**Kick-off: rigid make-up train case**

Mobile make-up artists and beauty students carry their kit from job to job. In a soft bag it arrives mixed up and broken. We want a hard, hand-carried train case with a bright metallic look, an opening top, and trays that move out of the way without being lifted off.

**Volume and cost:** 60,000 a year, at a works cost of no more than €18.

**Size and mass**
- Closed, it goes on a salon shelf: at most 350 mm long, 250 mm wide and 300 mm high.
- Empty mass at most 2.5 kg.

**What it holds**
- Bottles 100 mm tall stand in the well under the closed trays.
- At least 800 cm² of tray floor, in trays at least 30 mm deep inside.
- Items 65 mm tall stand in at least half of the trays with the top shut.
- With the trays out, the opening to the well is at least 180 x 150 mm.
- Load: 4 kg in the well and 0.5 kg in each tray.

**Use**
- Trays stay within 3° of level as they move.
- Whatever opens at the top stands open by itself, no further than 110°.
- The case stays on its feet with its trays out and loaded in the worst combination, and when the top of an empty case is let fall open.
- It fastens securely, and a fastener opens with at most 25 N at a fingertip.
- The handle takes 150 N without lasting bend, and leaves four fingers a space 75 mm wide and 40 mm high.
- Indoor use and car transport. Powder and cream wipe off inside and out.

**Our means:** we are a case and luggage factory with woodworking, sewing, plastics moulding and forming, presswork, profile cutting, die cutting, riveting and assembly. Regular suppliers cover extrusion, castings, wire goods, plating, anodising, textiles, foam, glass mirrors, locks and fasteners.

The designer's answer:

**What the kit asks of the box**

The contents set the height. A 100 mm bottle, two layers of trays and a 65 mm item in the upper one must fit under 300 mm. The load is 4 kg in the well and 2 kg in four trays. With a case of about 2.1 kg that makes 8.1 kg, or 79 N. The handle's 150 N is nearly twice that, which covers a snatched lift.

**Two layers of trays, drawn out over the ends**

One layer is too small. Even at 350 x 250 mm overall, frame, hinges and links leave about 314 x 210 mm, or 660 cm², against the 800 asked. Two layers of two trays, each 140 x 185 x 36 mm, give about 980 cm² in a 310 x 210 mm frame.

The trays could ride out over the long sides with the lids. Two loaded trays weigh about 11.4 N. Halfway along a 132 mm lid, that puts 750 Nmm on stops 4.3 mm from the hinge pin, or 174 N more. So the trays go over the short ends and the lids over the long sides.

On each side a long link joins the base to both trays, and two short links keep them level. Pivots are 60 mm apart along a link and each tray is 36 mm high, so a link covers √(60² − 36²) = 48 mm either side of upright. The lower tray travels 96 mm and the upper 192 mm. This opens 204 mm of the well; 55 mm links would open only 178 mm. Weight holds the stack at both ends of its travel, and a wave washer on each long link's wall pivot damps it.

**Two lids, split off the middle**

A single lid would be about half the case's mass. Open, with its centre some 80 mm out from the hinge, it would leave an empty base close to tipping even at the full 250 mm width, and letting it fall would tip the case. Two lids halve that moment, and nearly cancel it when both are open.

The handle must sit over the middle, so the lids meet 15 mm behind it. The front lid is 120 mm wide and carries the whole handle; the rear one is 90 mm.

Folding stays would add parts and get in the way of the trays. Instead, each hinge has two like leaves of 1.2 mm S355 steel, and the tab of each lands in the notch of the other at 90°. The lower hinge rivets also serve as the trays' wall pivots.

**Panels that cost little**

The shell has about 0.39 m² of surface. Solid ABS 3.2 mm thick would weigh 1.3 kg. A 2.5 mm MDF board with a 0.4 mm metallised ABS skin and a 0.3 mm PVC lining weighs about 1.05 kg, and most of it is cheap board. The cost limit settles it. The skins are vacuum-formed with 1 mm pyramids, shallow enough to draw freely, and have flat margins for the frame.

**A frame that grips the panel edges**

Rails, angles and rims are 6063-T6 extrusions with walls of mostly 1 mm, sawn or milled and then anodised. Rails of 28 mm radius hold the long edges. Rims close the base and lids; a 1.5 mm lip on the base rim locates the lids. Steel keys join the rims at their mitres, and the panel edges shut them in. Drawn steel caps, 0.6 mm thick, trap the ends of rails and angles.

**Lifting by one lid**

The split rim spans 310 mm, with the brackets 60 mm either side of the middle. At 150 N it sees 75 × 95 = 7,125 Nmm. Without a rib its section modulus is about 39 mm³, giving about 180 MPa, above the alloy's yield of 170. An 11 mm rib raises the modulus to about 88 mm³ and brings the stress to about 81 MPa.

A fixed handle would stand 322 mm high, over the shelf limit, so the bow folds. It is two like chromed ABS mouldings from one tool, with an extruded grip snapped on.

**Latches that pull the lids together**

A plain hook would rattle, so I use a draw latch. Shut, the loop pulls 3.4 mm below the lever's pin and holds the lever down. The spring is the keeper, in 0.8 mm stainless 301, with a long tongue cut from its own plate. I estimate 85 N of pull when shut. At the lever's lip, 38 mm from the pin, that is 85 × 3.4 / 38 = 7.6 N before friction.

Base and lever are chromed DC01 from progressive dies, with bend radii of one thickness. The loop is soft 304 wire, because its eyes are bent tightly.

**Bought parts**

Rivets, tapping screws, washers, wave washers, shims, nylon spacers, knurled handle pins and rubber feet are standard. The tails of the frame's rivets roll onto metal, never onto the board. No cloth reaches into a tail's 1.8 mm bore, so all 72 open tails, in the trays and on the shell, are filled flush with epoxy gel. A bore is 1.7 mm deep and takes 4.3 mm³. The model draws each tail and its filling as one. Panel holes are 3.8 mm for 3 mm rivets, so a rivet passes wherever its panel was glued in its grooves.

**Order of assembly**

1. Glue up the panels. Build the base from floor, rails, walls and ends; add the angles, the keyed rim hoop, caps and feet.
2. Rivet hinges and links to the base while it is empty, then lay in the trays and rivet them to the links from outside.
3. Build the lids, with latches, handle and keepers.
4. Set the lids on, fold up the hinge leaves and rivet them. Pin the loops to the raised levers last.

Fill each open tail once it is rolled, before another part covers it; those under the latches are reached with the levers up.

**Check against the brief**

- Closed size: met. 315 x 225 x 271 mm over rivet heads, hinge tabs and brackets, handle folded.
- Empty mass: about 2.1 kg estimated; to be weighed.
- Bottles in the well: met, 114 mm clear.
- Trays: met, 980 cm² and 34 mm deep.
- Tall items: met, 76 mm from the upper tray's floor to the handle rim's rib.
- Well opening: met, 204 x 184 mm between pivot heads.
- Contents load: to be tested. The floor board sees only 40 × 144 / 8 / 314 = 2.3 MPa at 40 N, but the glued edges and pivots are unproven.
- Level trays: about 1.2° at worst, estimated from pivot play; to be tested.
- Lids open: 90° as drawn, about 92° with play, against 110°. A dropped lid may set its tabs and then rest near 96°; repeated drops may add to this, so the limit isn't shown to hold. The set per drop must be worked out, and the tabs made stronger if it adds up.
- Standing with one stack out: met on the estimated mass, 1.0 Nm tipping against 2.5 Nm holding.
- Dropped lid, empty case: to be tested. I estimate 0.08 J against the 0.12 J that tips it.
- Latches: to be tested. Shut, the pull is 3.4 mm past centre; opening takes about 10 N with friction, up to 20 N over the tolerances.
- Handle load: to be tested. The rim has margin; the ABS parts and glued joints need a pull test.
- Finger space: met, 45 mm high and 87 mm wide.
- Wiping: to be tested. The plastic faces are smooth and the rivet tails are filled flush, but the valleys between pyramids and the flutes can hold cream.
- Car transport: to be tested, for shaking and for heat.
- Cost: not costed; parts, tools and assembly time must be priced against the €18 before release. MDF cores, like hinge leaves and like bow halves serve it.

Weak spots still open:
- About 5 N on an open lid's edge tips the empty case. The buyer has yet to be asked about this; feet further apart would help, but need a smaller rail radius.
- Without stays, the hinge tabs bear only the lid and about 10 N on its edge. A leaning hand needs thicker leaves or a stay.
- The pull peaks near 190 N as a lever passes centre, and near 270 N at the worst tolerances, where the loop's surface may yield slightly and the keeper comes close to its limit. The tolerance on the keeper's reach into the loop must come down until both stay elastic; less reach alone could leave a shut latch slack.
- MDF swells, so liquid must not stand at the seams. The boards' edges need a sealing coat, which isn't specified yet.

design.py (build123d, millimetres) builds the pieces and their assembly, and ends with product, the parts list, where each made piece names the folder of its shop programs. Its other words: bodies: what moves as one, the first standing still; joins: how the copies of a body hold; joints: a tree, each at 0 in the pose drawn; stops: copies that meet at the end of a range; loops: pins that close a linkage; followers: pushed along until they touch; order: each copy with the way it comes from, and how far; show: about six seconds of the product at work; set: formed after fitting; pushed: stays until it is moved on; bends: pressed aside as the other moves; carries: the load of its use; yearly: how many are made in a year; spec: the ratings, loads, sizes and flows of such a product. Part 1 of 2:

FILE: design.py
"""Aluminium-framed cosmetic train case with two lids and four cantilever trays."""
from collections import namedtuple
from math import acos, asin, atan, ceil, cos, degrees, dist, hypot, radians, sin, tan

from build123d import *


SIDES = (-1, 1)

# Shell, over the aluminium frame
LENGTH, WIDTH, BASE_H, LID_H = 310, 210, 117, 132
SPLIT = 15  # the lids meet behind the middle, so that the front one carries the handle
FRONT_W, REAR_W = WIDTH / 2 + SPLIT, WIDTH / 2 - SPLIT
WALL = 1  # of all profiles
RAIL, RAIL_R, ANGLE, ANGLE_R, RIM = 33, 28, 9, 2, 10
FLUTE_W, FLUTE_DEEP, FLUTE_PITCH = 1.3, 0.15, 1.5
LIP_H, LIP_GAP = 1.5, 0.5  # on the base rim, locates the lids
SHELF, SHELF_STEP, RIB_H, RIB_T = 23, 12, 11, 1.5  # the rim that carries the handle reaches under its screws and ends in a rib
KEY_L, KEY_T, KEY_PLAY, KEY_RELIEF = 20, 1.5, 0.1, 1  # a steel key lies in the root of the grooves across each mitre
FOOT_D, FOOT_H, FOOT_X = 8, 3, 130  # rubber feet, on the flat of the lower rails
FOOT_Y = WIDTH / 2 - RAIL + FOOT_D / 2

# Panels: embossed silver ABS sheet on a lined board
PITCH, PYRAMID_H, FIELD_GAP = 7.8, 1, 0.5
FOIL, BOARD, LINING = 0.4, 2.5, 0.3
PANEL = FOIL + BOARD + LINING
GLUE_GAP, EDGE_GAP = 0.3, 0.4  # in a groove, behind a panel and at its edge
RIM_W = PANEL + GLUE_GAP + 2 * WALL
RIM_EDGE = WALL + KEY_T + KEY_PLAY  # in a rim, a panel's edge shuts the keys in

# Rivets and pressed fittings
RIVET, HOLE, HEAD_D, HEAD_H = 3, 3.2, 5.2, 1.7  # semi-tubular, DIN 6791
TAIL_H = 1.2  # as rolled over; the bore, 1.8 wide and 1.7 deep, is drawn filled with epoxy gel
PANEL_HOLE = RIVET + 2 * EDGE_GAP  # takes the rivet wherever the panel lies in its grooves
WASHER_BORE, WASHER_D, WASHER_T = 3.2, 7, 0.5  # ISO 7089 M3, under each tail that is rolled on a panel
SHIM_D = 6  # DIN 988, as thick as the frame, between a panel and a cap or latch
SHEET, BEND_R = 1, 1
RIVET_LINE = 6.5  # from the closing face of a rim
CAP, CAP_T, CAP_BAND, CAP_ARC, CAP_STEP_R, CAP_EAR_R = 41, 0.6, 14, 29, 27, 4
CAP_RIVET, CAP_RIVET_IN, END_RIVET = 37, 10.5, 27.5
ANGLE_POINT = 2  # under a cap an angle ends in a point, which passes the shim
PLATE_LEG, PLATE_W, PLATE_RIVET = 25.5, 11, 20.5
PLATE_HOLES = [(RIVET_LINE, PLATE_RIVET), (PLATE_RIVET, RIVET_LINE)]
BOTTOM = FOOT_H
SEAM = BOTTOM + BASE_H
TOP = SEAM + LID_H

# Hinges of two like leaves: the stop tab of each lands in the notch of the other
HINGE_X, HINGE_W, HINGE_RIVETS = 107, 36, 24
LEAF_T, LEAF_FLAT, LEAF_EDGE, LEAF_DIP, LEAF_R = 1.2, 11, 4.2, 12, 2.5
PIN, BORE_R, CURL, KNUCKLE_PLAY = 2.3, 1.2, 290, 0.3
KNUCKLE_R = BORE_R + LEAF_T
LEAF_BACK, NOTCH = 2.8, 4.3  # from the pin to the edge of a leaf, and to the end of its notch
STOP_TAB, STOP_L, STOP_R = (3.1, 9.1), 4.6, 1  # from the hinge's middle; wide and long, at the cost of the inner knuckles, to bear the lid and a hand
OUTER_KNUCKLE, INNER_KNUCKLE = (STOP_TAB[1] + KNUCKLE_PLAY, HINGE_W / 2), (KNUCKLE_PLAY / 2, STOP_TAB[0] - KNUCKLE_PLAY)
LID_OPEN = 90
STOP_BEND = LID_OPEN + degrees(atan(NOTCH / BORE_R) - acos(KNUCKLE_R / hypot(NOTCH, BORE_R)))
HINGE_HOLES = [(s * HINGE_X + k * HINGE_RIVETS / 2, RIVET_LINE) for s in SIDES for k in SIDES]

# Draw latches: y from the split, z from the top of the frame
LATCH_X = 115
LEVER_PIN, LOOP_PIN, HOOK = (-3, 9), (-31.5, 7.1), (5.5, 5.2)
LEVER_W, LEVER_L, LEVER_T, LEVER_TOP, LEVER_SEAT, LEVER_HEEL = 19, 38, 0.8, 12.5, 3, 3
NOSE_DROP, NOSE_LIP = 2, 1.5  # a fingertip lifts the lever by this lip
LEVER_OPEN, LOOP_OPEN = 103.5, 160  # the raised lever leans past upright, on the backs of the ears
LEVER_SLACK, LOOP_SLACK = 80, 23  # the loop then lies free in the middle of the crook
LATCH_W, LATCH_FRONT, LATCH_WAIST, LATCH_R = 32, -41, -15, 5
SEAT_W, SEAT_L, SEAT_R, SEAT_Y = 23, 11, 2, -30.5
EARS_W, EAR_R, EAR_FOOT, EAR_LEAN = 16.6, 2.5, -13.5, 12
EAR_FLAT, EAR_RISE = EARS_W / 2 - SHEET - BEND_R, LEVER_PIN[1] - SHEET - BEND_R
EAR_BACK = LEVER_PIN[0] + EAR_R / cos(radians(EAR_LEAN)) - EAR_RISE * tan(radians(EAR_LEAN))
LATCH_RIVETS = (-RIVET_LINE, -17.5)  # both bite the rim, and lie open when the lever is up
WIRE, LOOP_W, LOOP_R, EYE_R, EYE_BEND, LOOP_PIN_D = 2.5, 23.3, 3, 2.55, 60, 2.5
LEVER_HOLES = [(LEVER_PIN, PIN + 0.1), (LOOP_PIN, LOOP_PIN_D + 0.1)]
KEEPER_W, KEEPER_L, KEEPER_RIVETS, TONGUE_W = 36, 46, 27, 17
SLIT, RELIEF_D, RELIEF_BACK = 1.2, 3, 2.5  # each slit beside the tongue ends in a round relief, behind the ramp's foot
KEEPER_T, RAMP, CROOK_R, CROOK_LIP = 0.8, 2.5, 3.2, 1  # the long tongue and the arms beside it are the latch's spring
RAMP_FREE, HOOK_BITE = 6, 0.4  # the tongue is bent so many degrees further than it sits, and its crook reaches so far into the shut loop
RAMP_L = (HOOK[1] - KEEPER_T - CROOK_R) / sin(radians(RAMP))
RAMP_FOOT = HOOK[0] + HOOK_BITE + CROOK_R - WIRE / 2 + RAMP_L * cos(radians(RAMP))

# Handle: z from its pivot
PIVOT_H, HANDLE_BORE, HANDLE_FOLD = 14, 4.3, 97
HANDLE_PIN, HANDLE_PIN_L = 4, 30  # solid, with a knurled end
BOW_X, BOW_H, BOW_CORNER = 70, 56, 26
BOW_WALL, PEG, PEG_WALL, PEG_H = 2, 4.6, 1.2, 2.5
SHOULDER_X, SHOULDER_Z = BOW_X - BOW_CORNER, BOW_H - BOW_CORNER
LEG = [(0, 18, 10, 2.5), (15, 20.5, 13.5, 4), (SHOULDER_Z, 23, 15, 5)]  # z, width, thickness, edge radius
DISH_X, DISH_Z, DISH_DEEP, DISH_R, DISH_L, DISH_LEAN = 55, 32, 0.8, 55, 165, 1.5  # the leaf-shaped hollow in each face of a leg, cut by a spheroid
GRIP_L, GRIP_TOP, GRIP_WALL, BARB, BARB_H, BARB_PLAY = 2 * SHOULDER_X - 0.5, 50, 1.5, 0.8, 2, 0.1
BRACKET_L, BRACKET_W, BRACKET_R, SLOT, CRADLE, SILL = 33.5, 18, 5, 20.4, 8.2, 5.5
BRACKET_X = BOW_X + 0.3 - SLOT / 2
SCREW, SCREW_L, SCREW_X, PILOT, PILOT_DEEP = 2.9, 13, 13.3, 2.3, 8.5
SOLE_W, DRAFT = 9.4, 1.5
SILL_POCKET, CHEEK_POCKET = [(-WALL, 0, 19, 14), (5.3, 0, 18, 7)], [(-WALL, 5.1, 3.2, 4.3), (8, 4.1, 2.6, 2)]  # z, y, length, width

# Trays and links
TRAY_X, TRAY_L, TRAY_W, TRAY_H, TRAY_WALL, TRAY_R, TRAY_DRAFT, TRAY_HOLE = 76, 140, 185, 36, 1.6, 5, 1, 3.1
LINK_PITCH, LINK_W, LINK_T, LINK_HOLE, LINK_PLAY = 60, 10, 1.5, 5.1, 0.2
SHOULDER_D, PIVOT_HEAD_D, PIVOT_HEAD_H, SPACER_D, SPACER_T = 5, 8, 1.3, 8, 4
WAVE_BORE, WAVE_D, WAVE_T, WAVE_GAP = 5.3, 10, 0.5, 0.7  # DIN 137 M5, squeezed from 1.1: brakes each long link
LEAN = degrees(asin(TRAY_H / LINK_PITCH))
RUN, SWING = LINK_PITCH * cos(radians(LEAN)), 180 - 2 * LEAN
LINK_Y = WIDTH / 2 - RIM_W - SPACER_T - LINK_T / 2
PAD_Y = LINK_Y - LINK_T / 2 - LINK_PLAY
PIVOT_Z, TRAY_Z = SEAM - RIVET_LINE, SEAM + LIP_H
TRAY_PIVOT_Z = PIVOT_Z + TRAY_H - TRAY_Z
TRAY_GRIP = PAD_Y - TRAY_W / 2 + TRAY_WALL + (TRAY_H - TRAY_PIVOT_Z + HEAD_D / 2) * tan(radians(TRAY_DRAFT))
INNER_X, OUTER_X = (HINGE_X + k * HINGE_RIVETS / 2 for k in SIDES)  # the links turn on the hinges' lower rivets
LOWER_PIVOTS, UPPER_PIVOTS = (INNER_X - RUN, OUTER_X - RUN, OUTER_X), (OUTER_X - 2 * RUN, OUTER_X - RUN)

# Panels and rims lie in the outer faces of the frame: x along a rim, y away from it, z outward.
Panel = namedtuple("Panel", "edges field rounded holes lands")  # edges, field: x0, x1, y0, y1; lands: x, y, width, height, radius
Rim = namedtuple("Rim", "ends mitred holes lip rib", defaults=(False, False))


def long_panel(width, holes=(), lands=(), rails=1):
    """A wall, top or floor between the end panels, from a rim or a rail to a rail."""
    x, shown = LENGTH / 2 - WALL - PANEL, LENGTH / 2 - ANGLE
    edge, margin = (RIM_EDGE, RIM) if rails == 1 else (RAIL_R + EDGE_GAP, RAIL)
    caps = [(s * (LENGTH / 2 - CAP_RIVET_IN), y) for s in SIDES for y in (width - CAP_RIVET, CAP_RIVET)[:rails]]
    ears = [(*at, 7, 9, 3) for at in caps]
    return Panel((-x, x, edge, width - RAIL_R - EDGE_GAP), (-shown, shown, margin, width - RAIL), [], [*caps, *holes], [*ears, *lands])


def end_panel(x0, x1, height):
    """An end of the base, or of a lid, whose edge at x = 0 lies in the split rim."""
    outer = [(x, 1 if x > 0 else -1) for x in (x0, x1) if x]
    edges = [x + s * (ANGLE_R if x else RIM_EDGE) for x, s in ((x0, 1), (x1, -1))]
    field = [x + s * (ANGLE if x else RIM) for x, s in ((x0, 1), (x1, -1))]
    holes = [(x - s * END_RIVET, height - END_RIVET) for x, s in outer]
    holes += [(outer[0][1] * x, y) for x, y in PLATE_HOLES if len(outer) == 1]
    return Panel((*edges, RIM_EDGE, height - ANGLE_R), (*field, RIM, height - ANGLE), [s for x, s in outer], holes,
                 [(x, height, 2 * CAP + 1, 2 * CAP + 1, CAP_ARC + 0.5) for x, s in outer])


def long_rim(length, holes=(), **section):
    return Rim((-length / 2, length / 2), SIDES, holes, **section)


def short_rim(near, far):
    """Runs from a rim plate to a mitred corner."""
    s = 1 if far > 0 else -1
    return Rim(sorted((near, far)), [s], [(s * PLATE_RIVET, RIVET_LINE)])


HINGE_LANDS = [(s * HINGE_X, 0, HINGE_W + 1, 2 * (LEAF_FLAT + LEAF_EDGE) + 1, LEAF_R) for s in SIDES]
LATCH_HOLES = [(s * LATCH_X, -y) for y in LATCH_RIVETS for s in SIDES]
KEEPER_HOLES = [(s * LATCH_X + k * KEEPER_RIVETS / 2, RIVET_LINE) for s in SIDES for k in SIDES]
SCREW_HOLES = [(s * BRACKET_X + k * SCREW_X, SPLIT) for s in SIDES for k in SIDES]
BRACKET_LANDS = [(s * BRACKET_X, SPLIT, BRACKET_L, SOLE_W + 0.4, 1) for s in SIDES]
SHIM_LANDS = [(*at, SHIM_D + 1, SHIM_D + 1, SHIM_D / 2) for at in LATCH_HOLES[2:]]
FLOOR = long_panel(WIDTH, rails=2)
BASE_WALL, LID_WALL = (long_panel(h, HINGE_HOLES, HINGE_LANDS) for h in (BASE_H, LID_H))
FRONT_TOP, REAR_TOP = long_panel(FRONT_W, LATCH_HOLES + SCREW_HOLES, BRACKET_LANDS + SHIM_LANDS), long_panel(REAR_W, KEEPER_HOLES)
BASE_END = end_panel(-WIDTH / 2, WIDTH / 2, BASE_H)
FRONT_LEFT, FRONT_RIGHT = end_panel(0, FRONT_W, LID_H), end_panel(-FRONT_W, 0, LID_H)
REAR_LEFT, REAR_RIGHT = end_panel(-REAR_W, 0, LID_H), end_panel(0, REAR_W, LID_H)
BASE_RIM, BASE_END_RIM = long_rim(LENGTH, HINGE_HOLES, lip=True), long_rim(WIDTH, lip=True)
LID_RIM, LATCH_RIM, KEEPER_RIM = long_rim(LENGTH, HINGE_HOLES), long_rim(LENGTH, LATCH_HOLES + SCREW_HOLES, rib=True), long_rim(LENGTH, KEEPER_HOLES)
FRONT_LEFT_RIM, FRONT_RIGHT_RIM, REAR_LEFT_RIM, REAR_RIGHT_RIM = (short_rim(0, x) for x in (FRONT_W, -FRONT_W, -REAR_W, REAR_W))
LEFT_HAND_RIM, RIGHT_HAND_RIM = (short_rim(s * RIM, s * LID_H) for s in SIDES)
RAIL_L = LENGTH - 2 * (WALL + PANEL)
BASE_UPRIGHT, LID_UPRIGHT, FRONT_ANGLE, REAR_ANGLE = (size - RIM - RAIL for size in (BASE_H, LID_H, FRONT_W, REAR_W))
BOTTOM_ANGLE = WIDTH - 2 * RAIL

# What each rivet goes through
GRIPS = {"Cap rivet": CAP_T + WALL + PANEL + WASHER_T,  # cap, shim, panel, washer
         "End rivet": CAP_T + PANEL + WASHER_T, "Rim rivet": SHEET + RIM_W, "Hinge rivet": LEAF_T + RIM_W, "Keeper rivet": KEEPER_T + RIM_W}

# Headed pins: shank, grip, head diameter and height, length of the shoulder. Tray and inner pivots have hollow tails, drawn filled
Pin = namedtuple("Pin", "d grip head_d head_h shoulder", defaults=(0,))
HINGE_PIN = Pin(PIN, HINGE_W + KNUCKLE_PLAY, 3.8, 0.6)
LEVER_AXLE, LOOP_AXLE = Pin(PIN, LEVER_W, 3.8, 0.6), Pin(LOOP_PIN_D, LOOP_W + WIRE, 4.6, 1)
TRAY_PIVOT = Pin(RIVET, TRAY_GRIP, HEAD_D, TAIL_H, LINK_T + 2 * LINK_PLAY)
OUTER_PIVOT = Pin(RIVET, GRIPS["Hinge rivet"], HEAD_D, HEAD_H, SPACER_T + LINK_T + WAVE_GAP)
INNER_PIVOT = Pin(RIVET, GRIPS["Hinge rivet"], HEAD_D, TAIL_H, SPACER_T + LINK_T + 2 * LINK_PLAY)


def span(x0, x1, y0, y1):
    """A rectangle between its edges."""
    return Pos((x0 + x1) / 2, (y0 + y1) / 2) * Sketch([Face.make_rect(abs(x1 - x0), abs(y1 - y0))])


def folded(start, heading, runs, thickness):
    """The section of bent strip, along its middle: straight lengths, and bends as (inner radius, angle to the left)."""
    with BuildSketch(mode=Mode.PRIVATE) as section:
        with BuildLine():
            at, way = Vector(start), Vector(1, 0).rotate(Axis.Z, heading)
            for run in runs:
                edge = JernArc(at, way, run[0] + thickness / 2, run[1]) if isinstance(run, tuple) else Line(at, at + way * run)
                at, way = edge @ 1, edge % 1
        trace(line_width=thickness)
    return section.sketch


def panel_outline(panel):
    with BuildSketch() as outline:
        add(span(*panel.edges))
        if panel.rounded:
            fillet([v for v in outline.vertices().group_by(Axis.Y)[-1] for s in panel.rounded if v.X * s > RIM], RAIL_R - ANGLE_R)
    return outline.sketch


def relief(panel):
    # Square pyramids of one pitch, where two sets of ridges cross. The sheet is flat in the grooves and under caps, hinges, brackets and shims
    x0, x1, y0, y1 = panel.field
    with BuildPart() as block:
        for plane, a, b, mode in ((Plane.XZ, x0, x1, Mode.ADD), (Plane.YZ, y0, y1, Mode.INTERSECT)):
            n = ceil((b - a - 2 * FIELD_GAP) / PITCH)
            with BuildSketch(plane):
                with Locations(((a + b) / 2, 0)):
                    Polygon((0, -BOARD), *[((n - k) * PITCH / 2, PYRAMID_H * (k % 2)) for k in range(2 * n + 1)], align=None)
                    Trapezoid(b - a - 2 * FIELD_GAP, 2 * PYRAMID_H, 45, align=(Align.CENTER, Align.MIN), mode=Mode.INTERSECT)
                add(span(a - RIM, b + RIM, -BOARD, 0))
            extrude(amount=LENGTH, both=True, mode=mode)
        with BuildSketch():
            for x, y, *size in panel.lands:
                with Locations((x, y)):
                    RectangleRounded(*size)
        extrude(amount=2 * PYRAMID_H, taper=-45, mode=Mode.SUBTRACT)
    return block.part


def make_skin(panel):
    pattern = relief(panel)
    with BuildPart() as skin:
        extrude(panel_outline(panel), 2 * PYRAMID_H, both=True)
        with Locations(*panel.holes):
            Hole(PANEL_HOLE / 2, BOARD)
        add(pattern, mode=Mode.INTERSECT)
        add(Pos(0, 0, -FOIL) * pattern, mode=Mode.SUBTRACT)
    return skin.part


def make_board(panel, thickness=BOARD):
    with BuildPart() as board:
        extrude(panel_outline(panel), thickness / 2, both=True)
        with Locations(*panel.holes):
            Hole(PANEL_HOLE / 2)
    return board.part


def make_lining(panel):
    return make_board(panel, LINING)


def flute():
    return Sketch([Face(Wire.make_polygon([(-FLUTE_W / 2, 0), (0, -FLUTE_DEEP), (FLUTE_W / 2, 0)]))])


def rim_section(rim):
    with BuildSketch() as section:
        add(span(0, RIM, -RIM_W, 0))
        add(span(WALL, RIM, WALL - RIM_W, -WALL), mode=Mode.SUBTRACT)
        with Locations((RIM / 2, 0)), GridLocations(FLUTE_PITCH, 0, 6, 1):
            add(flute(), mode=Mode.SUBTRACT)
        if rim.rib:
            add([span(RIM, SHELF, -RIM_W, WALL - RIM_W), span(SHELF_STEP, SHELF, -RIM_W, -WALL - PANEL), span(SHELF - RIB_T, SHELF, -RIM_W - RIB_H, -RIM_W)])
        if rim.lip:
            add(span(0, WALL, -RIM_W - LIP_GAP, -RIM_W))
            add(span(-LIP_H, WALL, -RIM_W - LIP_GAP - WALL, -RIM_W - LIP_GAP))
    return section.sketch


def make_rim(rim):
    with BuildPart() as part:
        with BuildSketch(Plane.YZ.offset(rim.ends[0])):
            add(rim_section(rim))
        extrude(amount=rim.ends[1] - rim.ends[0])
        for s in rim.mitred:
            split(bisect_by=Plane((rim.ends[s > 0], 0, 0), z_dir=(-s, 0, 1)))
            with BuildSketch(Plane.XZ), Locations((rim.ends[s > 0], 0)):
                Rectangle(2 * ANGLE_R, 2 * ANGLE_R)
                with Locations((-s * ANGLE_R, -ANGLE_R)):
                    Circle(ANGLE_R, mode=Mode.SUBTRACT)
            extrude(amount=-RIM, mode=Mode.SUBTRACT)
        if rim.holes:
            with Locations(*rim.holes):
                Hole(HOLE / 2)
    return part.part


def key_outline():
    near, far = WALL + KEY_PLAY, RIM_W - WALL - KEY_PLAY
    with BuildSketch() as outline:
        add([span(near, KEY_L, near, far), span(near, far, near, KEY_L)])
        with Locations((far, far)):
            Circle(KEY_RELIEF, mode=Mode.SUBTRACT)
        fillet(outline.vertices(), KEY_T / 2)
    return outline.sketch


def make_key():
    with BuildPart() as key:
        extrude(key_outline(), KEY_T / 2, both=True)
    return key.part


def round_corner(leg, radius):
    with BuildSketch() as section:
        for inset, mode in ((0, Mode.ADD), (WALL, Mode.SUBTRACT)):
            with Locations((inset, inset)):
                RectangleRounded(4 * leg, 4 * leg, radius - inset, align=Align.MIN, mode=mode)
        add(span(0, leg, 0, leg), mode=Mode.INTERSECT)
    return section.sketch


def angle_section():
    with BuildSketch() as section:
        add(round_corner(ANGLE, ANGLE_R))
        for along in (ANGLE_R + k * FLUTE_PITCH for k in (1, 2, 3)):
            add([Pos(along, 0) * Rot(0, 0, 180) * flute(), Pos(0, along) * Rot(0, 0, 90) * flute()], mode=Mode.SUBTRACT)
    return section.sketch


def make_angle(length, pointed=(1,)):
    with BuildPart() as angle:
        extrude(angle_section(), length, both=True)
        for s in SIDES:
            slant = s in pointed
            split(bisect_by=Plane((0, 0, s * (length / 2 + slant * ANGLE_POINT)), z_dir=(-slant, -slant, -s)))
    return angle.part


def rail_section():
    with BuildSketch() as section:
        add(round_corner(RAIL, RAIL_R))
        for a, b in (((RAIL_R - WALL, RAIL_R), (WALL / 2, RIM_W)), ((RAIL_R, RAIL), (RIM_W - WALL, RIM_W))):  # a groove for each panel
            add([span(*a, *b), span(*b, *a)])
    return section.sketch


def make_rail():
    with BuildPart() as rail:
        extrude(rail_section(), RAIL_L / 2, both=True)
    return rail.part


def cap_form(out):
    """The drawn corner, inside (0) or outside (CAP_T), with the lens that is sunk onto the panel."""
    with BuildPart() as form:
        with BuildSketch(Plane.XY.offset(out)), Locations((-out, -out)):
            RectangleRounded(2 * (CAP + out), 2 * (CAP + out), RAIL_R + out, align=Align.MIN)
        extrude(amount=-2 * CAP_BAND)
        fillet(form.edges().group_by(Axis.Z)[-1], ANGLE_R + out)
        with Locations((CAP, CAP, out - WALL)):
            Cone(CAP_STEP_R - WALL - out / 4, CAP_STEP_R + 3 * WALL - out / 4, 2 * WALL, align=(Align.CENTER, Align.CENTER, Align.MIN), mode=Mode.SUBTRACT)
    return form.part


CAP_RIVETS = [Pos(CAP_RIVET, -CAP_T, -CAP_RIVET_IN) * Rot(90, 0, 0), Pos(-CAP_T, CAP_RIVET, -CAP_RIVET_IN) * Rot(0, -90, 0)]
LENS_RIVET = Pos(END_RIVET, END_RIVET, CAP_T - WALL)


def make_cap():
    outside, inside = cap_form(CAP_T), cap_form(0)
    with BuildPart() as cap:
        with BuildSketch(Plane.XY.offset(-CAP_BAND)):
            RectangleRounded(2 * CAP, 2 * CAP, CAP_ARC)
        extrude(amount=2 * CAP_BAND)
        fillet(cap.edges().filter_by(Plane.XY).group_by(Axis.Z)[0], CAP_EAR_R)
        add(outside, mode=Mode.INTERSECT)
        add(inside, mode=Mode.SUBTRACT)
        with Locations(*CAP_RIVETS, LENS_RIVET):
            Hole(HOLE / 2, 2 * CAP_T)
    return cap.part

def plate_outline():
    with BuildSketch() as outline:
        add([span(0, PLATE_LEG, 0, PLATE_W), span(0, PLATE_W, 0, PLATE_LEG)])
        fillet([v for v in outline.vertices() if max(v.X, v.Y) > PLATE_W + 1], PLATE_W / 2 - 1)
        fillet([v for v in outline.vertices() if abs(v.X - v.Y) < 0.1], 1)
    return outline.sketch


def make_rim_plate():
    with BuildPart() as plate:
        extrude(plate_outline(), SHEET)
        with Locations(*PLATE_HOLES):
            Hole(HOLE / 2)
    return plate.part

LEAF_FINGERS = [(OUTER_KNUCKLE, CURL, 0), (INNER_KNUCKLE, CURL, 0), ((-STOP_TAB[1], -STOP_TAB[0]), STOP_BEND, STOP_L)]  # where, bend, straight tip


def make_leaf():
    """The pin lies along x, and the notch between the two knuckles."""
    middle = LEAF_T / 2 - KNUCKLE_R
    with BuildPart() as leaf:
        with BuildSketch(Plane.YZ):
            add(folded((LEAF_BACK, middle), 0, [LEAF_FLAT - LEAF_BACK, (BORE_R, -LEAF_DIP), LEAF_EDGE], LEAF_T))
        extrude(amount=HINGE_W / 2, both=True)
        fillet(leaf.edges().filter_by(lambda e: abs(e.length - LEAF_T) < 0.01).group_by(Axis.Y)[-1], LEAF_R)
        for (x0, x1), bend, tip in LEAF_FINGERS:
            with BuildSketch(Plane.YZ.offset(x0)):
                add(folded((LEAF_BACK, middle), 180, [LEAF_BACK, (BORE_R, -bend)] + [tip] * (tip > 0), LEAF_T))
            extrude(amount=x1 - x0)
        fillet(leaf.edges().filter_by(lambda e: abs(e.length - LEAF_T) < 0.01).group_by(Axis.Z)[-1], STOP_R)
        extrude(span(INNER_KNUCKLE[1], OUTER_KNUCKLE[0], 0, NOTCH), KNUCKLE_R, both=True, mode=Mode.SUBTRACT)
        with Locations((0, RIVET_LINE, middle)), GridLocations(HINGE_RIVETS, 0, 2, 1):
            Hole(HOLE / 2)
    return leaf.part


def latch_outline():
    with BuildSketch() as outline:
        add(span(-LATCH_W / 2, LATCH_W / 2, LATCH_FRONT, LATCH_WAIST))
        fillet(outline.vertices(), LATCH_R)
        add(span(-EAR_FLAT, EAR_FLAT, LATCH_WAIST, EAR_BACK))
    return outline.sketch


def make_latch_base():
    with BuildPart() as base:
        extrude(latch_outline(), SHEET)
        for z, mode in ((SHEET, Mode.ADD), (0, Mode.SUBTRACT)):  # the raised seat that stops the lever
            rise = LEVER_SEAT - SHEET
            with BuildSketch(Plane.XY.offset(z)), Locations((0, SEAT_Y)):
                RectangleRounded(SEAT_W + 2 * rise, SEAT_L + 2 * rise, SEAT_R + rise)
            extrude(amount=rise, taper=45, mode=mode)
        with BuildPart():
            with BuildSketch(Plane.XZ):
                add(folded((EAR_FLAT, SHEET / 2), 0, [(BEND_R, 90), LEVER_TOP], SHEET))
            extrude(amount=-EAR_FOOT, both=True)
            extrude(Plane.YZ * ear_outline(), EARS_W, both=True, mode=Mode.INTERSECT)
            mirror(about=Plane.YZ)
        with Locations(*[(0, y) for y in LATCH_RIVETS]):
            Hole(HOLE / 2)
    return base.part


def ear_outline():
    y, z = LEVER_PIN
    with BuildSketch(mode=Mode.PRIVATE) as ear:
        back = [(EAR_BACK, 0), (EAR_BACK, z - EAR_RISE), (EAR_BACK + (EAR_RISE + EAR_R) * tan(radians(EAR_LEAN)), z + EAR_R)]
        Polygon((EAR_FOOT, 0), *back, (y - EAR_R, z + EAR_R), (EAR_FOOT, LEVER_SEAT), align=None)
        fillet(ear.vertices().group_by(Axis.Y)[-1], EAR_R - 0.1)
        with Locations(LEVER_PIN):
            Circle(BORE_R, mode=Mode.SUBTRACT)
    return ear.sketch


def cheek_outline():
    """A side of the lever, cut back at the heel to swing clear."""
    with BuildSketch(mode=Mode.PRIVATE) as cheek:
        Polygon((2 * LEVER_T - LEVER_L, LEVER_SEAT), (-LEVER_HEEL, LEVER_SEAT), (0, LEVER_SEAT + LEVER_HEEL), (0, LEVER_TOP), (2 * LEVER_T - LEVER_L, LEVER_TOP), align=None)
        fillet(cheek.vertices().group_by(Axis.Y)[0], 2)
        for at, d in LEVER_HOLES:
            with Locations(at):
                Circle(d / 2, mode=Mode.SUBTRACT)
    return cheek.sketch


LEVER_FLAT, LEVER_DROP = LEVER_W / 2 - 2 * LEVER_T, LEVER_TOP - LEVER_SEAT - 2 * LEVER_T


def make_lever():
    middle = LEVER_TOP - LEVER_T / 2
    with BuildPart() as lever:
        with BuildSketch(Plane.XZ):
            add(folded((0, middle), 0, [LEVER_FLAT, (LEVER_T, -90), LEVER_DROP], LEVER_T))
            mirror(about=Plane.YZ)
        extrude(amount=LEVER_L)
        extrude(Plane.YZ * cheek_outline(), LEVER_W, both=True, mode=Mode.INTERSECT)
        with BuildSketch(Plane.YZ):
            add(folded((2 * LEVER_T - LEVER_L, middle), 180, [LEVER_T, (LEVER_T, 90), NOSE_DROP, (LEVER_T, -90), NOSE_LIP], LEVER_T))
        extrude(amount=LEVER_FLAT, both=True)
    return lever.part


LOOP_L = dist(LOOP_PIN, HOOK)
LOOP_TILT = degrees(asin((HOOK[1] - LOOP_PIN[1]) / LOOP_L))
EYE_NECK, EYE_WRAP = 2 * EYE_R * sin(radians(EYE_BEND)), 275


def make_loop():
    """Its eyes lie on the x axis."""
    x = LOOP_W / 2
    with BuildPart() as loop:
        with BuildLine() as path:
            FilletPolyline((-x, EYE_NECK), (-x, LOOP_L), (x, LOOP_L), (x, EYE_NECK), radius=LOOP_R)
            for s in SIDES:
                with BuildLine(Plane.YZ.offset(s * x)):
                    neck = JernArc((EYE_NECK, 0), (-1, 0), EYE_R, EYE_BEND)
                    JernArc(neck @ 1, neck % 1, EYE_R, -EYE_WRAP)
        wire = path.wire()
        with BuildSketch(Plane(wire @ 0, z_dir=wire % 0)):
            Circle(WIRE / 2)
        sweep(path=wire)
    return loop.part


def keeper_outline():
    with BuildSketch() as outline:
        add(span(-KEEPER_W / 2, KEEPER_W / 2, 0.5, KEEPER_L))
        fillet(outline.vertices(), 3)
        add(span(-TONGUE_W / 2 - SLIT, TONGUE_W / 2 + SLIT, 0, RAMP_FOOT + 1), mode=Mode.SUBTRACT)
        with Locations((0, RAMP_FOOT + RELIEF_BACK)), GridLocations(TONGUE_W + SLIT, 0, 2, 1):
            Rectangle(SLIT, RELIEF_D, align=(Align.CENTER, Align.MAX), mode=Mode.SUBTRACT)
            Circle(RELIEF_D / 2, mode=Mode.SUBTRACT)
    return outline.sketch


def make_keeper():
    with BuildPart() as keeper:
        extrude(keeper_outline(), KEEPER_T)
        with BuildSketch(Plane.YZ):
            add(folded((RAMP_FOOT + 1, KEEPER_T / 2), 180, [1, (CROOK_R, -RAMP), RAMP_L, (CROOK_R, RAMP - 180), CROOK_LIP], KEEPER_T))
        extrude(amount=TONGUE_W / 2, both=True)
        with Locations((0, RIVET_LINE)), GridLocations(KEEPER_RIVETS, 0, 2, 1):
            Hole(HOLE / 2)
    return keeper.part


def bow_leg(inset):
    """Both legs and their shoulders, outside (0) or inside (BOW_WALL)."""
    with BuildPart() as leg:
        for z, w, t, r in LEG:
            with BuildSketch(Plane.XY.offset(z)), Locations((BOW_X - w / 2, 0)):
                RectangleRounded(w - 2 * inset, t - 2 * inset, r - inset)
        loft()
        revolve(leg.faces().sort_by(Axis.Z)[-1], Axis((SHOULDER_X, 0, SHOULDER_Z), (0, -1, 0)), 90)
        if inset:
            split(bisect_by=Plane.XY.offset(HANDLE_BORE / 2 + BOW_WALL).rotated((-DRAFT, 0, 0)))
            split(bisect_by=Plane.YZ.offset(SHOULDER_X + BOW_WALL).rotated((0, 0, DRAFT)))
        else:
            with BuildSketch(), Locations((BOW_X - LEG[0][1] / 2, 0)):
                RectangleRounded(*LEG[0][1:])
                split(bisect_by=Plane.XZ)
            revolve(axis=Axis.X, revolution_arc=180)
            dish = Plane(Pos(DISH_X, DISH_DEEP - BAR_T / 2, DISH_Z) * Rot(DISH_LEAN, 0, 0) * Pos(0, -DISH_R, 0) * Rot(90, 0, 0))
            with BuildSketch(dish):
                Ellipse(DISH_R, DISH_L)
                split(bisect_by=Plane.YZ)
            revolve(axis=Axis(dish.origin, dish.y_dir), mode=Mode.SUBTRACT)
        mirror(about=Plane.YZ)
    return leg.part


BAR_H, BAR_T, BAR_R = LEG[-1][1:]
SPINE_T = BAR_T - 2 * GRIP_WALL


def bar_section(thickness, inset=0):
    with BuildSketch(mode=Mode.PRIVATE) as section, Locations((0, BOW_H - BAR_H / 2)):
        RectangleRounded(thickness - 2 * inset, BAR_H - 2 * inset, BAR_R - inset)
    return section.sketch


def make_bow_half():
    # Two like shells, located by a peg and a socket and glued on unplated faces
    outside, inside = bow_leg(0), bow_leg(BOW_WALL)
    boss_x, boss_z = (c + (BOW_CORNER - BAR_H / 2) * sin(radians(45)) for c in (SHOULDER_X, SHOULDER_Z))
    with BuildPart() as half:
        add(outside)
        add(inside, mode=Mode.SUBTRACT)
        with BuildSketch(Plane.YZ):
            add(bar_section(BAR_T))
            add(span(-BAR_T, BAR_T, 0, GRIP_TOP), mode=Mode.SUBTRACT)
            add(bar_section(SPINE_T))
            add([span(s * (SPINE_T / 2 - BARB), s * BAR_T, GRIP_TOP - BARB_H - BARB_PLAY, GRIP_TOP) for s in SIDES], mode=Mode.SUBTRACT)
        extrude(amount=SHOULDER_X, both=True)
        extrude(Plane.YZ * bar_section(SPINE_T, BOW_WALL), SHOULDER_X + 2 * BOW_WALL, both=True, mode=Mode.SUBTRACT)
        split(bisect_by=Plane.XZ)
        for s, bore, proud in ((1, PEG - 2 * PEG_WALL, PEG_H), (-1, PEG + 0.3, 0)):
            with Locations(Pos(s * boss_x, BOW_WALL - BAR_T / 2, boss_z) * Rot(-90, 0, 0)):
                height, on_floor = BAR_T / 2 - BOW_WALL + proud, (Align.CENTER, Align.CENTER, Align.MIN)
                Cone(bore / 2 + PEG_WALL + 0.1, bore / 2 + PEG_WALL, height, align=on_floor)
                Cone(bore / 2 - 0.1, bore / 2, height, align=on_floor, mode=Mode.SUBTRACT)
        with Locations(Plane.YZ):
            Hole(HANDLE_BORE / 2)
    return half.part


def grip_section():
    # A channel that snaps over the bow's spine
    with BuildSketch() as section:
        for inset, mode in ((0, Mode.ADD), (GRIP_WALL, Mode.SUBTRACT)):
            with Locations((0, BOW_H - BAR_H - GRIP_WALL + inset)):
                RectangleRounded(BAR_T - 2 * inset, BOW_H, BAR_R + GRIP_WALL - inset, align=(Align.CENTER, Align.MIN), mode=mode)
        add(span(-BAR_T, BAR_T, 0, GRIP_TOP), mode=Mode.INTERSECT)
        with Locations((SPINE_T / 2, GRIP_TOP - BARB_H)):
            Polygon((0, 0), (0, BARB_H), (-BARB, BARB_H / 4), (-BARB, 0), align=None)
        mirror(about=Plane.YZ)
    return section.sketch


def make_grip():
    with BuildPart() as grip:
        extrude(Plane.YZ * grip_section(), GRIP_L / 2, both=True)
    return grip.part


PIN_DEPTH = HANDLE_PIN_L + 1


def make_bracket():
    # It is cored from below, and its sole stands on the flat of the panel
    with BuildPart() as bracket:
        with BuildSketch(Plane.YZ):
            with BuildLine():
                crown = CenterArc((0, PIVOT_H), BRACKET_R, 15, 150)
                Polyline(crown @ 1, (-BRACKET_W / 2, 0), (BRACKET_W / 2, 0), crown @ 0)
            make_face()
        extrude(amount=BRACKET_L / 2, both=True)
        with BuildSketch(Plane.XZ):
            Trapezoid(BRACKET_L, 2 * PIVOT_H, 90 - DRAFT, align=(Align.CENTER, Align.MIN))
        extrude(amount=BRACKET_W, both=True, mode=Mode.INTERSECT)
        fillet(bracket.edges().filter_by(lambda e: e.center().Z > 1 and abs(e.center().X) > SLOT / 2), 0.8)
        with BuildPart(mode=Mode.SUBTRACT):
            with BuildSketch(Plane.XZ), Locations((0, SILL)):
                Trapezoid(SLOT + 2 * PIVOT_H * tan(radians(DRAFT)), PIVOT_H, 90 + DRAFT, align=(Align.CENTER, Align.MIN))
            extrude(amount=BRACKET_W, both=True)
            with BuildSketch(Plane.YZ), Locations((0, SILL)):
                Trapezoid(BRACKET_W - 6, CRADLE - SILL, 35, align=(Align.CENTER, Align.MIN))
            extrude(amount=BRACKET_L, both=True, mode=Mode.SUBTRACT)
        with BuildSketch():
            RectangleRounded(BRACKET_L - 1, SOLE_W, 1)
        extrude(amount=-WALL)
        for pocket, x, side in [(SILL_POCKET, 0, 0)] + [(CHEEK_POCKET, s * SCREW_X, k) for s in SIDES for k in SIDES]:
            for z, y, *size in pocket:
                with BuildSketch(Plane.XY.offset(z)), Locations((x, side * y)):
                    RectangleRounded(*size, 0.8)
            loft(mode=Mode.SUBTRACT)
        with Locations((0, 0, -WALL)), GridLocations(2 * SCREW_X, 0, 2, 1):
            Cone(PILOT / 2 + 0.05, PILOT / 2 - 0.05, PILOT_DEEP + WALL, align=(Align.CENTER, Align.CENTER, Align.MIN), mode=Mode.SUBTRACT)
        with Locations(Pos(-BRACKET_L / 2, 0, PIVOT_H) * Rot(0, -90, 0)):
            Hole(HANDLE_PIN / 2, PIN_DEPTH)
    return bracket.part


def tray_form(inset):
    with BuildPart(mode=Mode.PRIVATE) as form:
        with BuildSketch(Plane.XY.offset(TRAY_H)):
            RectangleRounded(TRAY_L - 2 * inset, TRAY_W - 2 * inset, TRAY_R - inset)
        extrude(amount=inset - TRAY_H, taper=TRAY_DRAFT)
        fillet(form.edges().group_by(Axis.Z)[0], 0.8 if inset else 0.5)
    return form.part


def make_tray(pivots):
    with BuildPart() as tray:
        add(tray_form(0))
        add(tray_form(TRAY_WALL), mode=Mode.SUBTRACT)
        for s in SIDES:
            with BuildSketch(Plane.XZ.offset(s * PAD_Y)), Locations(*[(x - TRAY_X, TRAY_PIVOT_Z) for x in pivots]):
                Circle(LINK_W / 2)
            extrude(amount=-s * (PAD_Y - TRAY_W / 2 + 1))
        with Locations(*[Pos(x - TRAY_X, 0, TRAY_PIVOT_Z) * Rot(90, 0, 0) for x in pivots]):
            Hole(TRAY_HOLE / 2)
    return tray.part


def make_link(spans):
    with BuildPart() as link:
        with BuildSketch(), Locations((spans * LINK_PITCH / 2, 0)):
            SlotCenterToCenter(spans * LINK_PITCH, LINK_W)
            with GridLocations(LINK_PITCH, 0, spans + 1, 1):
                Circle(LINK_HOLE / 2, mode=Mode.SUBTRACT)
        extrude(amount=LINK_T / 2, both=True)
    return link.part


def head(d, h):
    """Half the section of a flat head with a round edge."""
    with BuildSketch(mode=Mode.PRIVATE) as section:
        add(span(0, d / 2, 0, h))
        fillet(section.vertices().group_by(Axis.Y)[-1].sort_by(Axis.X)[-1], 0.9 * h)
    return section.sketch


def pin_section(pin):
    """The factory head is above z = 0, and the tail is set at z = -grip."""
    with BuildSketch() as section:
        add(span(0, pin.d / 2, -pin.grip, 0))
        if pin.shoulder:
            add([span(0, SHOULDER_D / 2, 0, pin.shoulder), Pos(0, pin.shoulder) * head(PIVOT_HEAD_D, PIVOT_HEAD_H)])
        else:
            add(head(pin.head_d, pin.head_h))
        add(Pos(0, -pin.grip) * head(pin.head_d, pin.head_h).mirror(Plane.XZ))
    return section.sketch


def make_pin(pin):
    section = pin_section(pin)
    with BuildPart() as part:
        revolve(Plane.XZ * section, Axis.Z)
    return part.part


def make_rivet(grip):
    """Semi-tubular rivet, as set and filled."""
    with BuildPart() as rivet:
        with BuildSketch(Plane.XZ):
            with BuildLine():
                Polyline((HEAD_D / 2, 0), (RIVET / 2, 0), (RIVET / 2, -grip), (0, -grip), (0, HEAD_H))
                TangentArc((0, HEAD_H), (HEAD_D / 2, 0), tangent=(1, 0))
            make_face()
            add(Pos(0, -grip) * head(HEAD_D, TAIL_H).mirror(Plane.XZ))
        revolve(axis=Axis.Z)
    return rivet.part


def make_handle_pin():
    with BuildPart() as pin:
        Cylinder(HANDLE_PIN / 2, HANDLE_PIN_L, align=(Align.CENTER, Align.CENTER, Align.MIN))
        chamfer(pin.edges().filter_by(GeomType.CIRCLE), 0.4)
    return pin.part


def make_foot():
    with BuildPart() as foot:
        Cone(0.42 * FOOT_D, FOOT_D / 2, FOOT_H, align=(Align.CENTER, Align.CENTER, Align.MAX))
    return foot.part


def make_ring(bore, d, height):
    with BuildPart() as ring:
        with BuildSketch():
            Circle(d / 2)
            Circle(bore / 2, mode=Mode.SUBTRACT)
        extrude(amount=height)
    return ring.part


def make_screw():
    with BuildPart() as screw:
        with BuildSketch(Plane.XZ):
            Polygon((0, -SCREW_L), (0.3, -SCREW_L), (SCREW / 2, 2.3 - SCREW_L), (SCREW / 2, 0), (0, 0), align=None)
            add(head(5.5, 2.4))
        revolve(axis=Axis.Z)
    return screw.part


def frame(at, x, y):
    return Plane(at, x, Vector(x).cross(Vector(y))).location


if __name__ == "__main__":
    X, Y, HALF = LENGTH / 2, WIDTH / 2, Rot(0, 0, 180)
    floor = [frame((0, Y, BOTTOM), (1, 0, 0), (0, -1, 0))]
    base_walls = [frame((0, s * Y, SEAM), (s, 0, 0), (0, 0, -1)) for s in SIDES]
    base_ends = [frame((s * X, 0, SEAM), (0, -s, 0), (0, 0, -1)) for s in SIDES]
    lid_walls = [place * HALF for place in base_walls]
    front_top, rear_top = (frame((0, SPLIT, TOP), (s, 0, 0), (0, s, 0)) for s in SIDES)
    left, right = (frame((s * X, SPLIT, SEAM), (0, s, 0), (0, 0, 1)) for s in SIDES)
    plates = [left, right * Rot(0, 0, 90), left * Rot(0, 0, 90), right]
    corners = [(x, y, z) for z in SIDES for y in SIDES for x in SIDES]
    caps = [frame((x * X, y * Y, TOP if z > 0 else BOTTOM), *[(0, -y, 0), (0, 0, -z)][::x * y * z]) for x, y, z in corners]
    hinges = [place * Pos(s * HINGE_X, 0, KNUCKLE_R) for place in base_walls for s in SIDES]
    latches = [Pos(s * LATCH_X, SPLIT, TOP) for s in SIDES]
    brackets = [Pos(s * BRACKET_X, 0, TOP) * HALF for s in SIDES]
    handle = Pos(0, 0, TOP + PIVOT_H)
    stacks = (HALF, Pos())

    def at(places, part):
        return [place * part for place in places]

    def skins(places, panel):
        return at([place * Pos(0, 0, -WALL) for place in places], make_skin(panel))

    def layer(places, panel, depth):
        """The second end of a lid is the first one turned over."""
        return [place * Pos(0, 0, -depth) * Rot(0, 180 * k * (len(panel.rounded) == 1), 0) for k, place in enumerate(places)]

    def boards(places, panel):
        return at(layer(places, panel, WALL + FOIL + BOARD / 2), make_board(panel))

    def linings(places, panel):
        return at(layer(places, panel, WALL + PANEL - LINING / 2), make_lining(panel))

    def angle_place(middle, a, b, point):
        """Legs along a and b, and its pointed end toward the cap."""
        return frame(middle, *[a, b][::round(Vector(a).cross(Vector(b)).dot(Vector(point)))])

    def link_places(x, tier):
        return [Pos(s * x, k * LINK_Y, PIVOT_Z + tier * TRAY_H) * Rot(90, 0, 90 + s * (90 - LEAN)) for s in SIDES for k in SIDES]

    def pivot_places(xs, y, tier, way):
        return [Pos(s * x, k * y, PIVOT_Z + tier * TRAY_H) * Rot(-90 * k * way, 0, 0) for s in SIDES for x in xs for k in SIDES]

    cap_rivets, end_rivets = [cap * place for cap in caps for place in CAP_RIVETS], [cap * LENS_RIVET for cap in caps]
    washers = [place * Pos(0, 0, -GRIPS[name]) for name, places in (("Cap rivet", cap_rivets), ("End rivet", end_rivets)) for place in places]
    shims = [place * Pos(0, 0, -CAP_T - WALL) for place in cap_rivets] + [front_top * Pos(*hole, -WALL) for hole in LATCH_HOLES[2:]]
    rim_rivets = [plate * Pos(*hole, SHEET) for plate in plates for hole in PLATE_HOLES] + [front_top * Pos(*hole, -RIM_W) * Rot(180, 0, 0) for hole in LATCH_HOLES]
    keys = [frame((x * X, y * Y, SEAM + z * (WALL + KEY_T / 2)), (-x, 0, 0), (0, -y, 0)) for x, y, z in corners]
    keys += [frame((x * X, SPLIT + y * (WALL + KEY_T / 2), TOP), (-x, 0, 0), (0, 0, -1)) for x, y, z in corners[4:]]
    assembly = Compound(children=[
        *skins(floor, FLOOR),  # Floor skin
        *boards(floor, FLOOR),  # Floor board
        *linings(floor, FLOOR),  # Floor lining
        *skins(base_walls, BASE_WALL),  # Base wall skin
        *boards(base_walls, BASE_WALL),  # Base wall board
        *linings(base_walls, BASE_WALL),  # Base wall lining

        *skins(base_ends, BASE_END),  # Base end skin
        *boards(base_ends, BASE_END),  # Base end board
        *linings(base_ends, BASE_END),  # Base end lining
        *skins(lid_walls, LID_WALL),  # Lid wall skin
        *boards(lid_walls, LID_WALL),  # Lid wall board
        *linings(lid_walls, LID_WALL),  # Lid wall lining

        *skins([front_top], FRONT_TOP),  # Front top skin
        *boards([front_top], FRONT_TOP),  # Front top board
        *linings([front_top], FRONT_TOP),  # Front top lining
        *skins([rear_top], REAR_TOP),  # Rear top skin
        *boards([rear_top], REAR_TOP),  # Rear top board
        *linings([rear_top], REAR_TOP),  # Rear top lining
        *skins([left], FRONT_LEFT),  # Front left skin
        *skins([right], FRONT_RIGHT),  # Front right skin
        *boards([left, right], FRONT_LEFT),  # Front end board
        *linings([left, right], FRONT_LEFT),  # Front end lining
        *skins([left], REAR_LEFT),  # Rear left skin
        *skins([right], REAR_RIGHT),  # Rear right skin
        *boards([left, right], REAR_LEFT),  # Rear end board
        *linings([left, right], REAR_LEFT),  # Rear end lining
        *at([frame((0, y * Y, TOP if z > 0 else BOTTOM), (0, -y, 0), (0, 0, -z)) for x, y, z in corners[::2]], make_rail()),  # Rail
        *at([angle_place((x * X, y * Y, SEAM - RIM - BASE_UPRIGHT / 2), (-x, 0, 0), (0, -y, 0), (0, 0, z)) for x, y, z in corners[:4]], make_angle(BASE_UPRIGHT)),  # Base upright
        *at([angle_place((x * X, y * Y, SEAM + RIM + LID_UPRIGHT / 2), (-x, 0, 0), (0, -y, 0), (0, 0, z)) for x, y, z in corners[4:]], make_angle(LID_UPRIGHT)),  # Lid upright
        *at([frame((s * X, 0, BOTTOM), (-s, 0, 0), (0, 0, 1)) for s in SIDES], make_angle(BOTTOM_ANGLE, SIDES)),  # Bottom angle
        *at([angle_place((s * X, SPLIT - RIM - FRONT_ANGLE / 2, TOP), (-s, 0, 0), (0, 0, -1), (0, -1, 0)) for s in SIDES], make_angle(FRONT_ANGLE)),  # Front angle
        *at([angle_place((s * X, SPLIT + RIM + REAR_ANGLE / 2, TOP), (-s, 0, 0), (0, 0, -1), (0, 1, 0)) for s in SIDES], make_angle(REAR_ANGLE)),  # Rear angle
        *at(base_walls, make_rim(BASE_RIM)),  # Base rim
        *at(base_ends, make_rim(BASE_END_RIM)),  # Base end rim
        *at(lid_walls, make_rim(LID_RIM)),  # Lid rim
        front_top * make_rim(LATCH_RIM),  # Latch rim-1
        rear_top * make_rim(KEEPER_RIM),  # Keeper rim-1
        left * make_rim(FRONT_LEFT_RIM),  # Front left rim-1
        right * make_rim(FRONT_RIGHT_RIM),  # Front right rim-1
        left * make_rim(REAR_LEFT_RIM),  # Rear left rim-1
        right * make_rim(REAR_RIGHT_RIM),  # Rear right rim-1
        *at([left * Rot(0, 0, -90), right * Rot(0, 0, -90)], make_rim(LEFT_HAND_RIM)),  # Left-hand split rim
        *at([right * Rot(0, 0, 90), left * Rot(0, 0, 90)], make_rim(RIGHT_HAND_RIM)),  # Right-hand split rim
        *at(keys, make_key()),  # Corner key
        *at(caps, make_cap()),  # Corner cap
        *at(cap_rivets, make_rivet(GRIPS["Cap rivet"])),  # Cap rivet
        *at(end_rivets, make_rivet(GRIPS["End rivet"])),  # End rivet
        *at(shims, make_ring(RIVET + 0.1, SHIM_D, WALL)),  # Shim
        *at(washers, make_ring(WASHER_BORE, WASHER_D, WASHER_T)),  # Washer
        *at([Pos(x * FOOT_X, y * FOOT_Y, BOTTOM) for x, y, z in corners[:4]], make_foot()),  # Foot
        *at(plates, make_rim_plate()),  # Rim plate
        *at(rim_rivets, make_rivet(GRIPS["Rim rivet"])),  # Rim rivet
        *at(hinges, make_leaf()),  # Base leaf
        *at([place * HALF for place in hinges], make_leaf()),  # Lid leaf
        *at([wall * Pos(*hole, LEAF_T) for wall in lid_walls for hole in HINGE_HOLES], make_rivet(GRIPS["Hinge rivet"])),  # Hinge rivet
        *at([place * Pos(HINGE_W / 2 - HINGE_PIN.grip, 0, 0) * Rot(0, -90, 0) for place in hinges], make_pin(HINGE_PIN)),  # Hinge pin
        *at(latches, make_latch_base()),  # Latch base
        *at(latches, make_lever()),  # Latch lever
        *at([place * Pos(LEVER_AXLE.grip / 2, *LEVER_PIN) * Rot(0, 90, 0) for place in latches], make_pin(LEVER_AXLE)),  # Lever pin
        *at([place * Pos(0, *LOOP_PIN) * Rot(LOOP_TILT, 0, 0) for place in latches], make_loop()),  # Latch loop
        *at([place * Pos(LOOP_AXLE.grip / 2, *LOOP_PIN) * Rot(0, 90, 0) for place in latches], make_pin(LOOP_AXLE)),  # Loop pin
        *at(latches, make_keeper()),  # Keeper
        *at([rear_top * Pos(*hole, KEEPER_T) for hole in KEEPER_HOLES], make_rivet(GRIPS["Keeper rivet"])),  # Keeper rivet
        *at(brackets, make_bracket()),  # Handle bracket
        *at([front_top * Pos(*hole, -RIM_W) * Rot(180, 0, 0) for hole in SCREW_HOLES], make_screw()),  # Handle screw
        *at([place * Pos(PIN_DEPTH - BRACKET_L / 2, 0, PIVOT_H) * Rot(0, -90, 0) for place in brackets], make_handle_pin()),  # Handle pin
        *at([handle, handle * HALF], make_bow_half()),  # Bow half
        handle * make_grip(),  # Grip-1
        *at([turn * Pos(TRAY_X, 0, TRAY_Z) for turn in stacks], make_tray(LOWER_PIVOTS)),  # Lower tray
        *at([turn * Pos(TRAY_X, 0, TRAY_Z + TRAY_H) for turn in stacks], make_tray(UPPER_PIVOTS)),  # Upper tray
        *at(link_places(OUTER_X, 0), make_link(2)),  # Long link
        *at(link_places(INNER_X, 0) + link_places(OUTER_X, 1), make_link(1)),  # Short link
        *at(pivot_places(LOWER_PIVOTS, PAD_Y, 1, 1) + pivot_places(UPPER_PIVOTS, PAD_Y, 2, 1), make_pin(TRAY_PIVOT)),  # Tray pivot
        *at(pivot_places([INNER_X], Y - RIM_W, 0, -1), make_pin(INNER_PIVOT)),  # Inner pivot
        *at(pivot_places([OUTER_X], Y - RIM_W, 0, -1), make_pin(OUTER_PIVOT)),  # Outer pivot
        *at(pivot_places([INNER_X, OUTER_X], Y - RIM_W, 0, -1), make_ring(SHOULDER_D + 0.2, SPACER_D, SPACER_T)),  # Spacer
        *at(pivot_places([OUTER_X], LINK_Y - LINK_T / 2, 0, -1), make_ring(WAVE_BORE, WAVE_D, WAVE_T)),  # Wave washer
    ])


def ids(name, *numbers):
    return [f"{name}-{n}" for n in numbers]


def put(copies, way, travel=60):
    return {"put": copies, "from": way, "travel": travel}


def unit(name, steps, way, travel=60):
    """Builds something on the bench and puts it in."""
    return [{"group": name, "steps": steps}, put([f"@{name}"], way, travel)]


def copies_in(steps):
    return [c for step in steps for c in (copies_in(step["steps"]) if "group" in step else step["put"]) if c[0] != "@"]


UP, DOWN = (0, 0, 1), (0, 0, -1)
joins = []


def join(copy, others, how):
    joins.extend([copy, other, how] for other in others)


def laminate(skin, core, n, out, way):
    """Glues up a panel and puts it in."""
    board, lining = f"{core} board-{n}", f"{core} lining-{n}"
    join(board, [skin, lining], "glue")
    return unit(f"{core} {n}", [{"put": [board]}, put([skin], out), put([lining], [-v for v in out])], way, 150)


def rim_run(name, middles, ends, keys, way):
    """Lengths of rim, keyed together at their mitres and pushed on as one."""
    for key, pair in zip(keys, [(middle, end) for middle in middles for end in ends]):
        join(key, pair, "glue")
    steps = [{"put": middles}]
    for k, x in enumerate(SIDES):
        steps += [put([ends[k]], (x, 0, 0)), {"put": keys[k::2], "path": [[(WALL - RIM - EDGE_GAP) * v for v in way], (2 * KEY_L * x, 0, 0)]}]
    return unit(name, steps, way)


def cap_steps(x, y, z):
    n = 1 + (x > 0) + 2 * (y > 0) + 4 * (z > 0)
    side, level = (2 * n, 2 * n - 1)[::x * y * z]
    steps = [put(ids("Shim", side), (0, y, 0)), put(ids("Shim", level), (0, 0, z)), put(ids("Corner cap", n), (x, 0, 0))]
    for rivet, washer, way in ((f"Cap rivet-{side}", side, (0, y, 0)), (f"Cap rivet-{level}", level, (0, 0, z)), (f"End rivet-{n}", n + 16, (x, 0, 0))):
        steps += [{"put": ids("Washer", washer), "path": [[-15 * v for v in way], (0, 0, -150 * z)]}, put([rivet], way)]
        join(rivet, ids("Washer", washer), "stake")
    return steps


# The frame is glued to the panels; the riveted caps trap the ends of its rails and angles
def base_steps():
    steps = laminate("Floor skin-1", "Floor", 1, DOWN, DOWN)
    for n, y in enumerate(SIDES, 1):
        steps += [put(ids("Rail", n), (0, y, 0)), *laminate(f"Base wall skin-{n}", "Base wall", n, (0, y, 0), UP)]
        join(f"Rail-{n}", ["Floor skin-1", f"Base wall skin-{n}", *ids("Foot", 2 * n - 1, 2 * n)], "glue")
        join(f"Base rim-{n}", [f"Base wall skin-{n}"], "glue")
    for n, x in enumerate(SIDES, 1):
        angles = ids("Base upright", n, n + 2) + ids("Bottom angle", n)
        steps += [*laminate(f"Base end skin-{n}", "Base end", n, (x, 0, 0), (x, 0, 0)), put(angles, (x, 0, 0))]
        join(f"Base end skin-{n}", angles + ids("Base end rim", n), "glue")
        for angle, skin in zip(angles, ids("Base wall skin", 1, 2) + ["Floor skin-1"]):
            join(angle, [skin], "glue")
    steps += rim_run("base hoop", ids("Base rim", 1, 2), ids("Base end rim", 1, 2), ids("Corner key", 1, 2, 3, 4), UP)
    return steps + [step for x in SIDES for y in SIDES for step in cap_steps(x, y, -1)] + [put(ids("Foot", 1, 2, 3, 4), DOWN)]
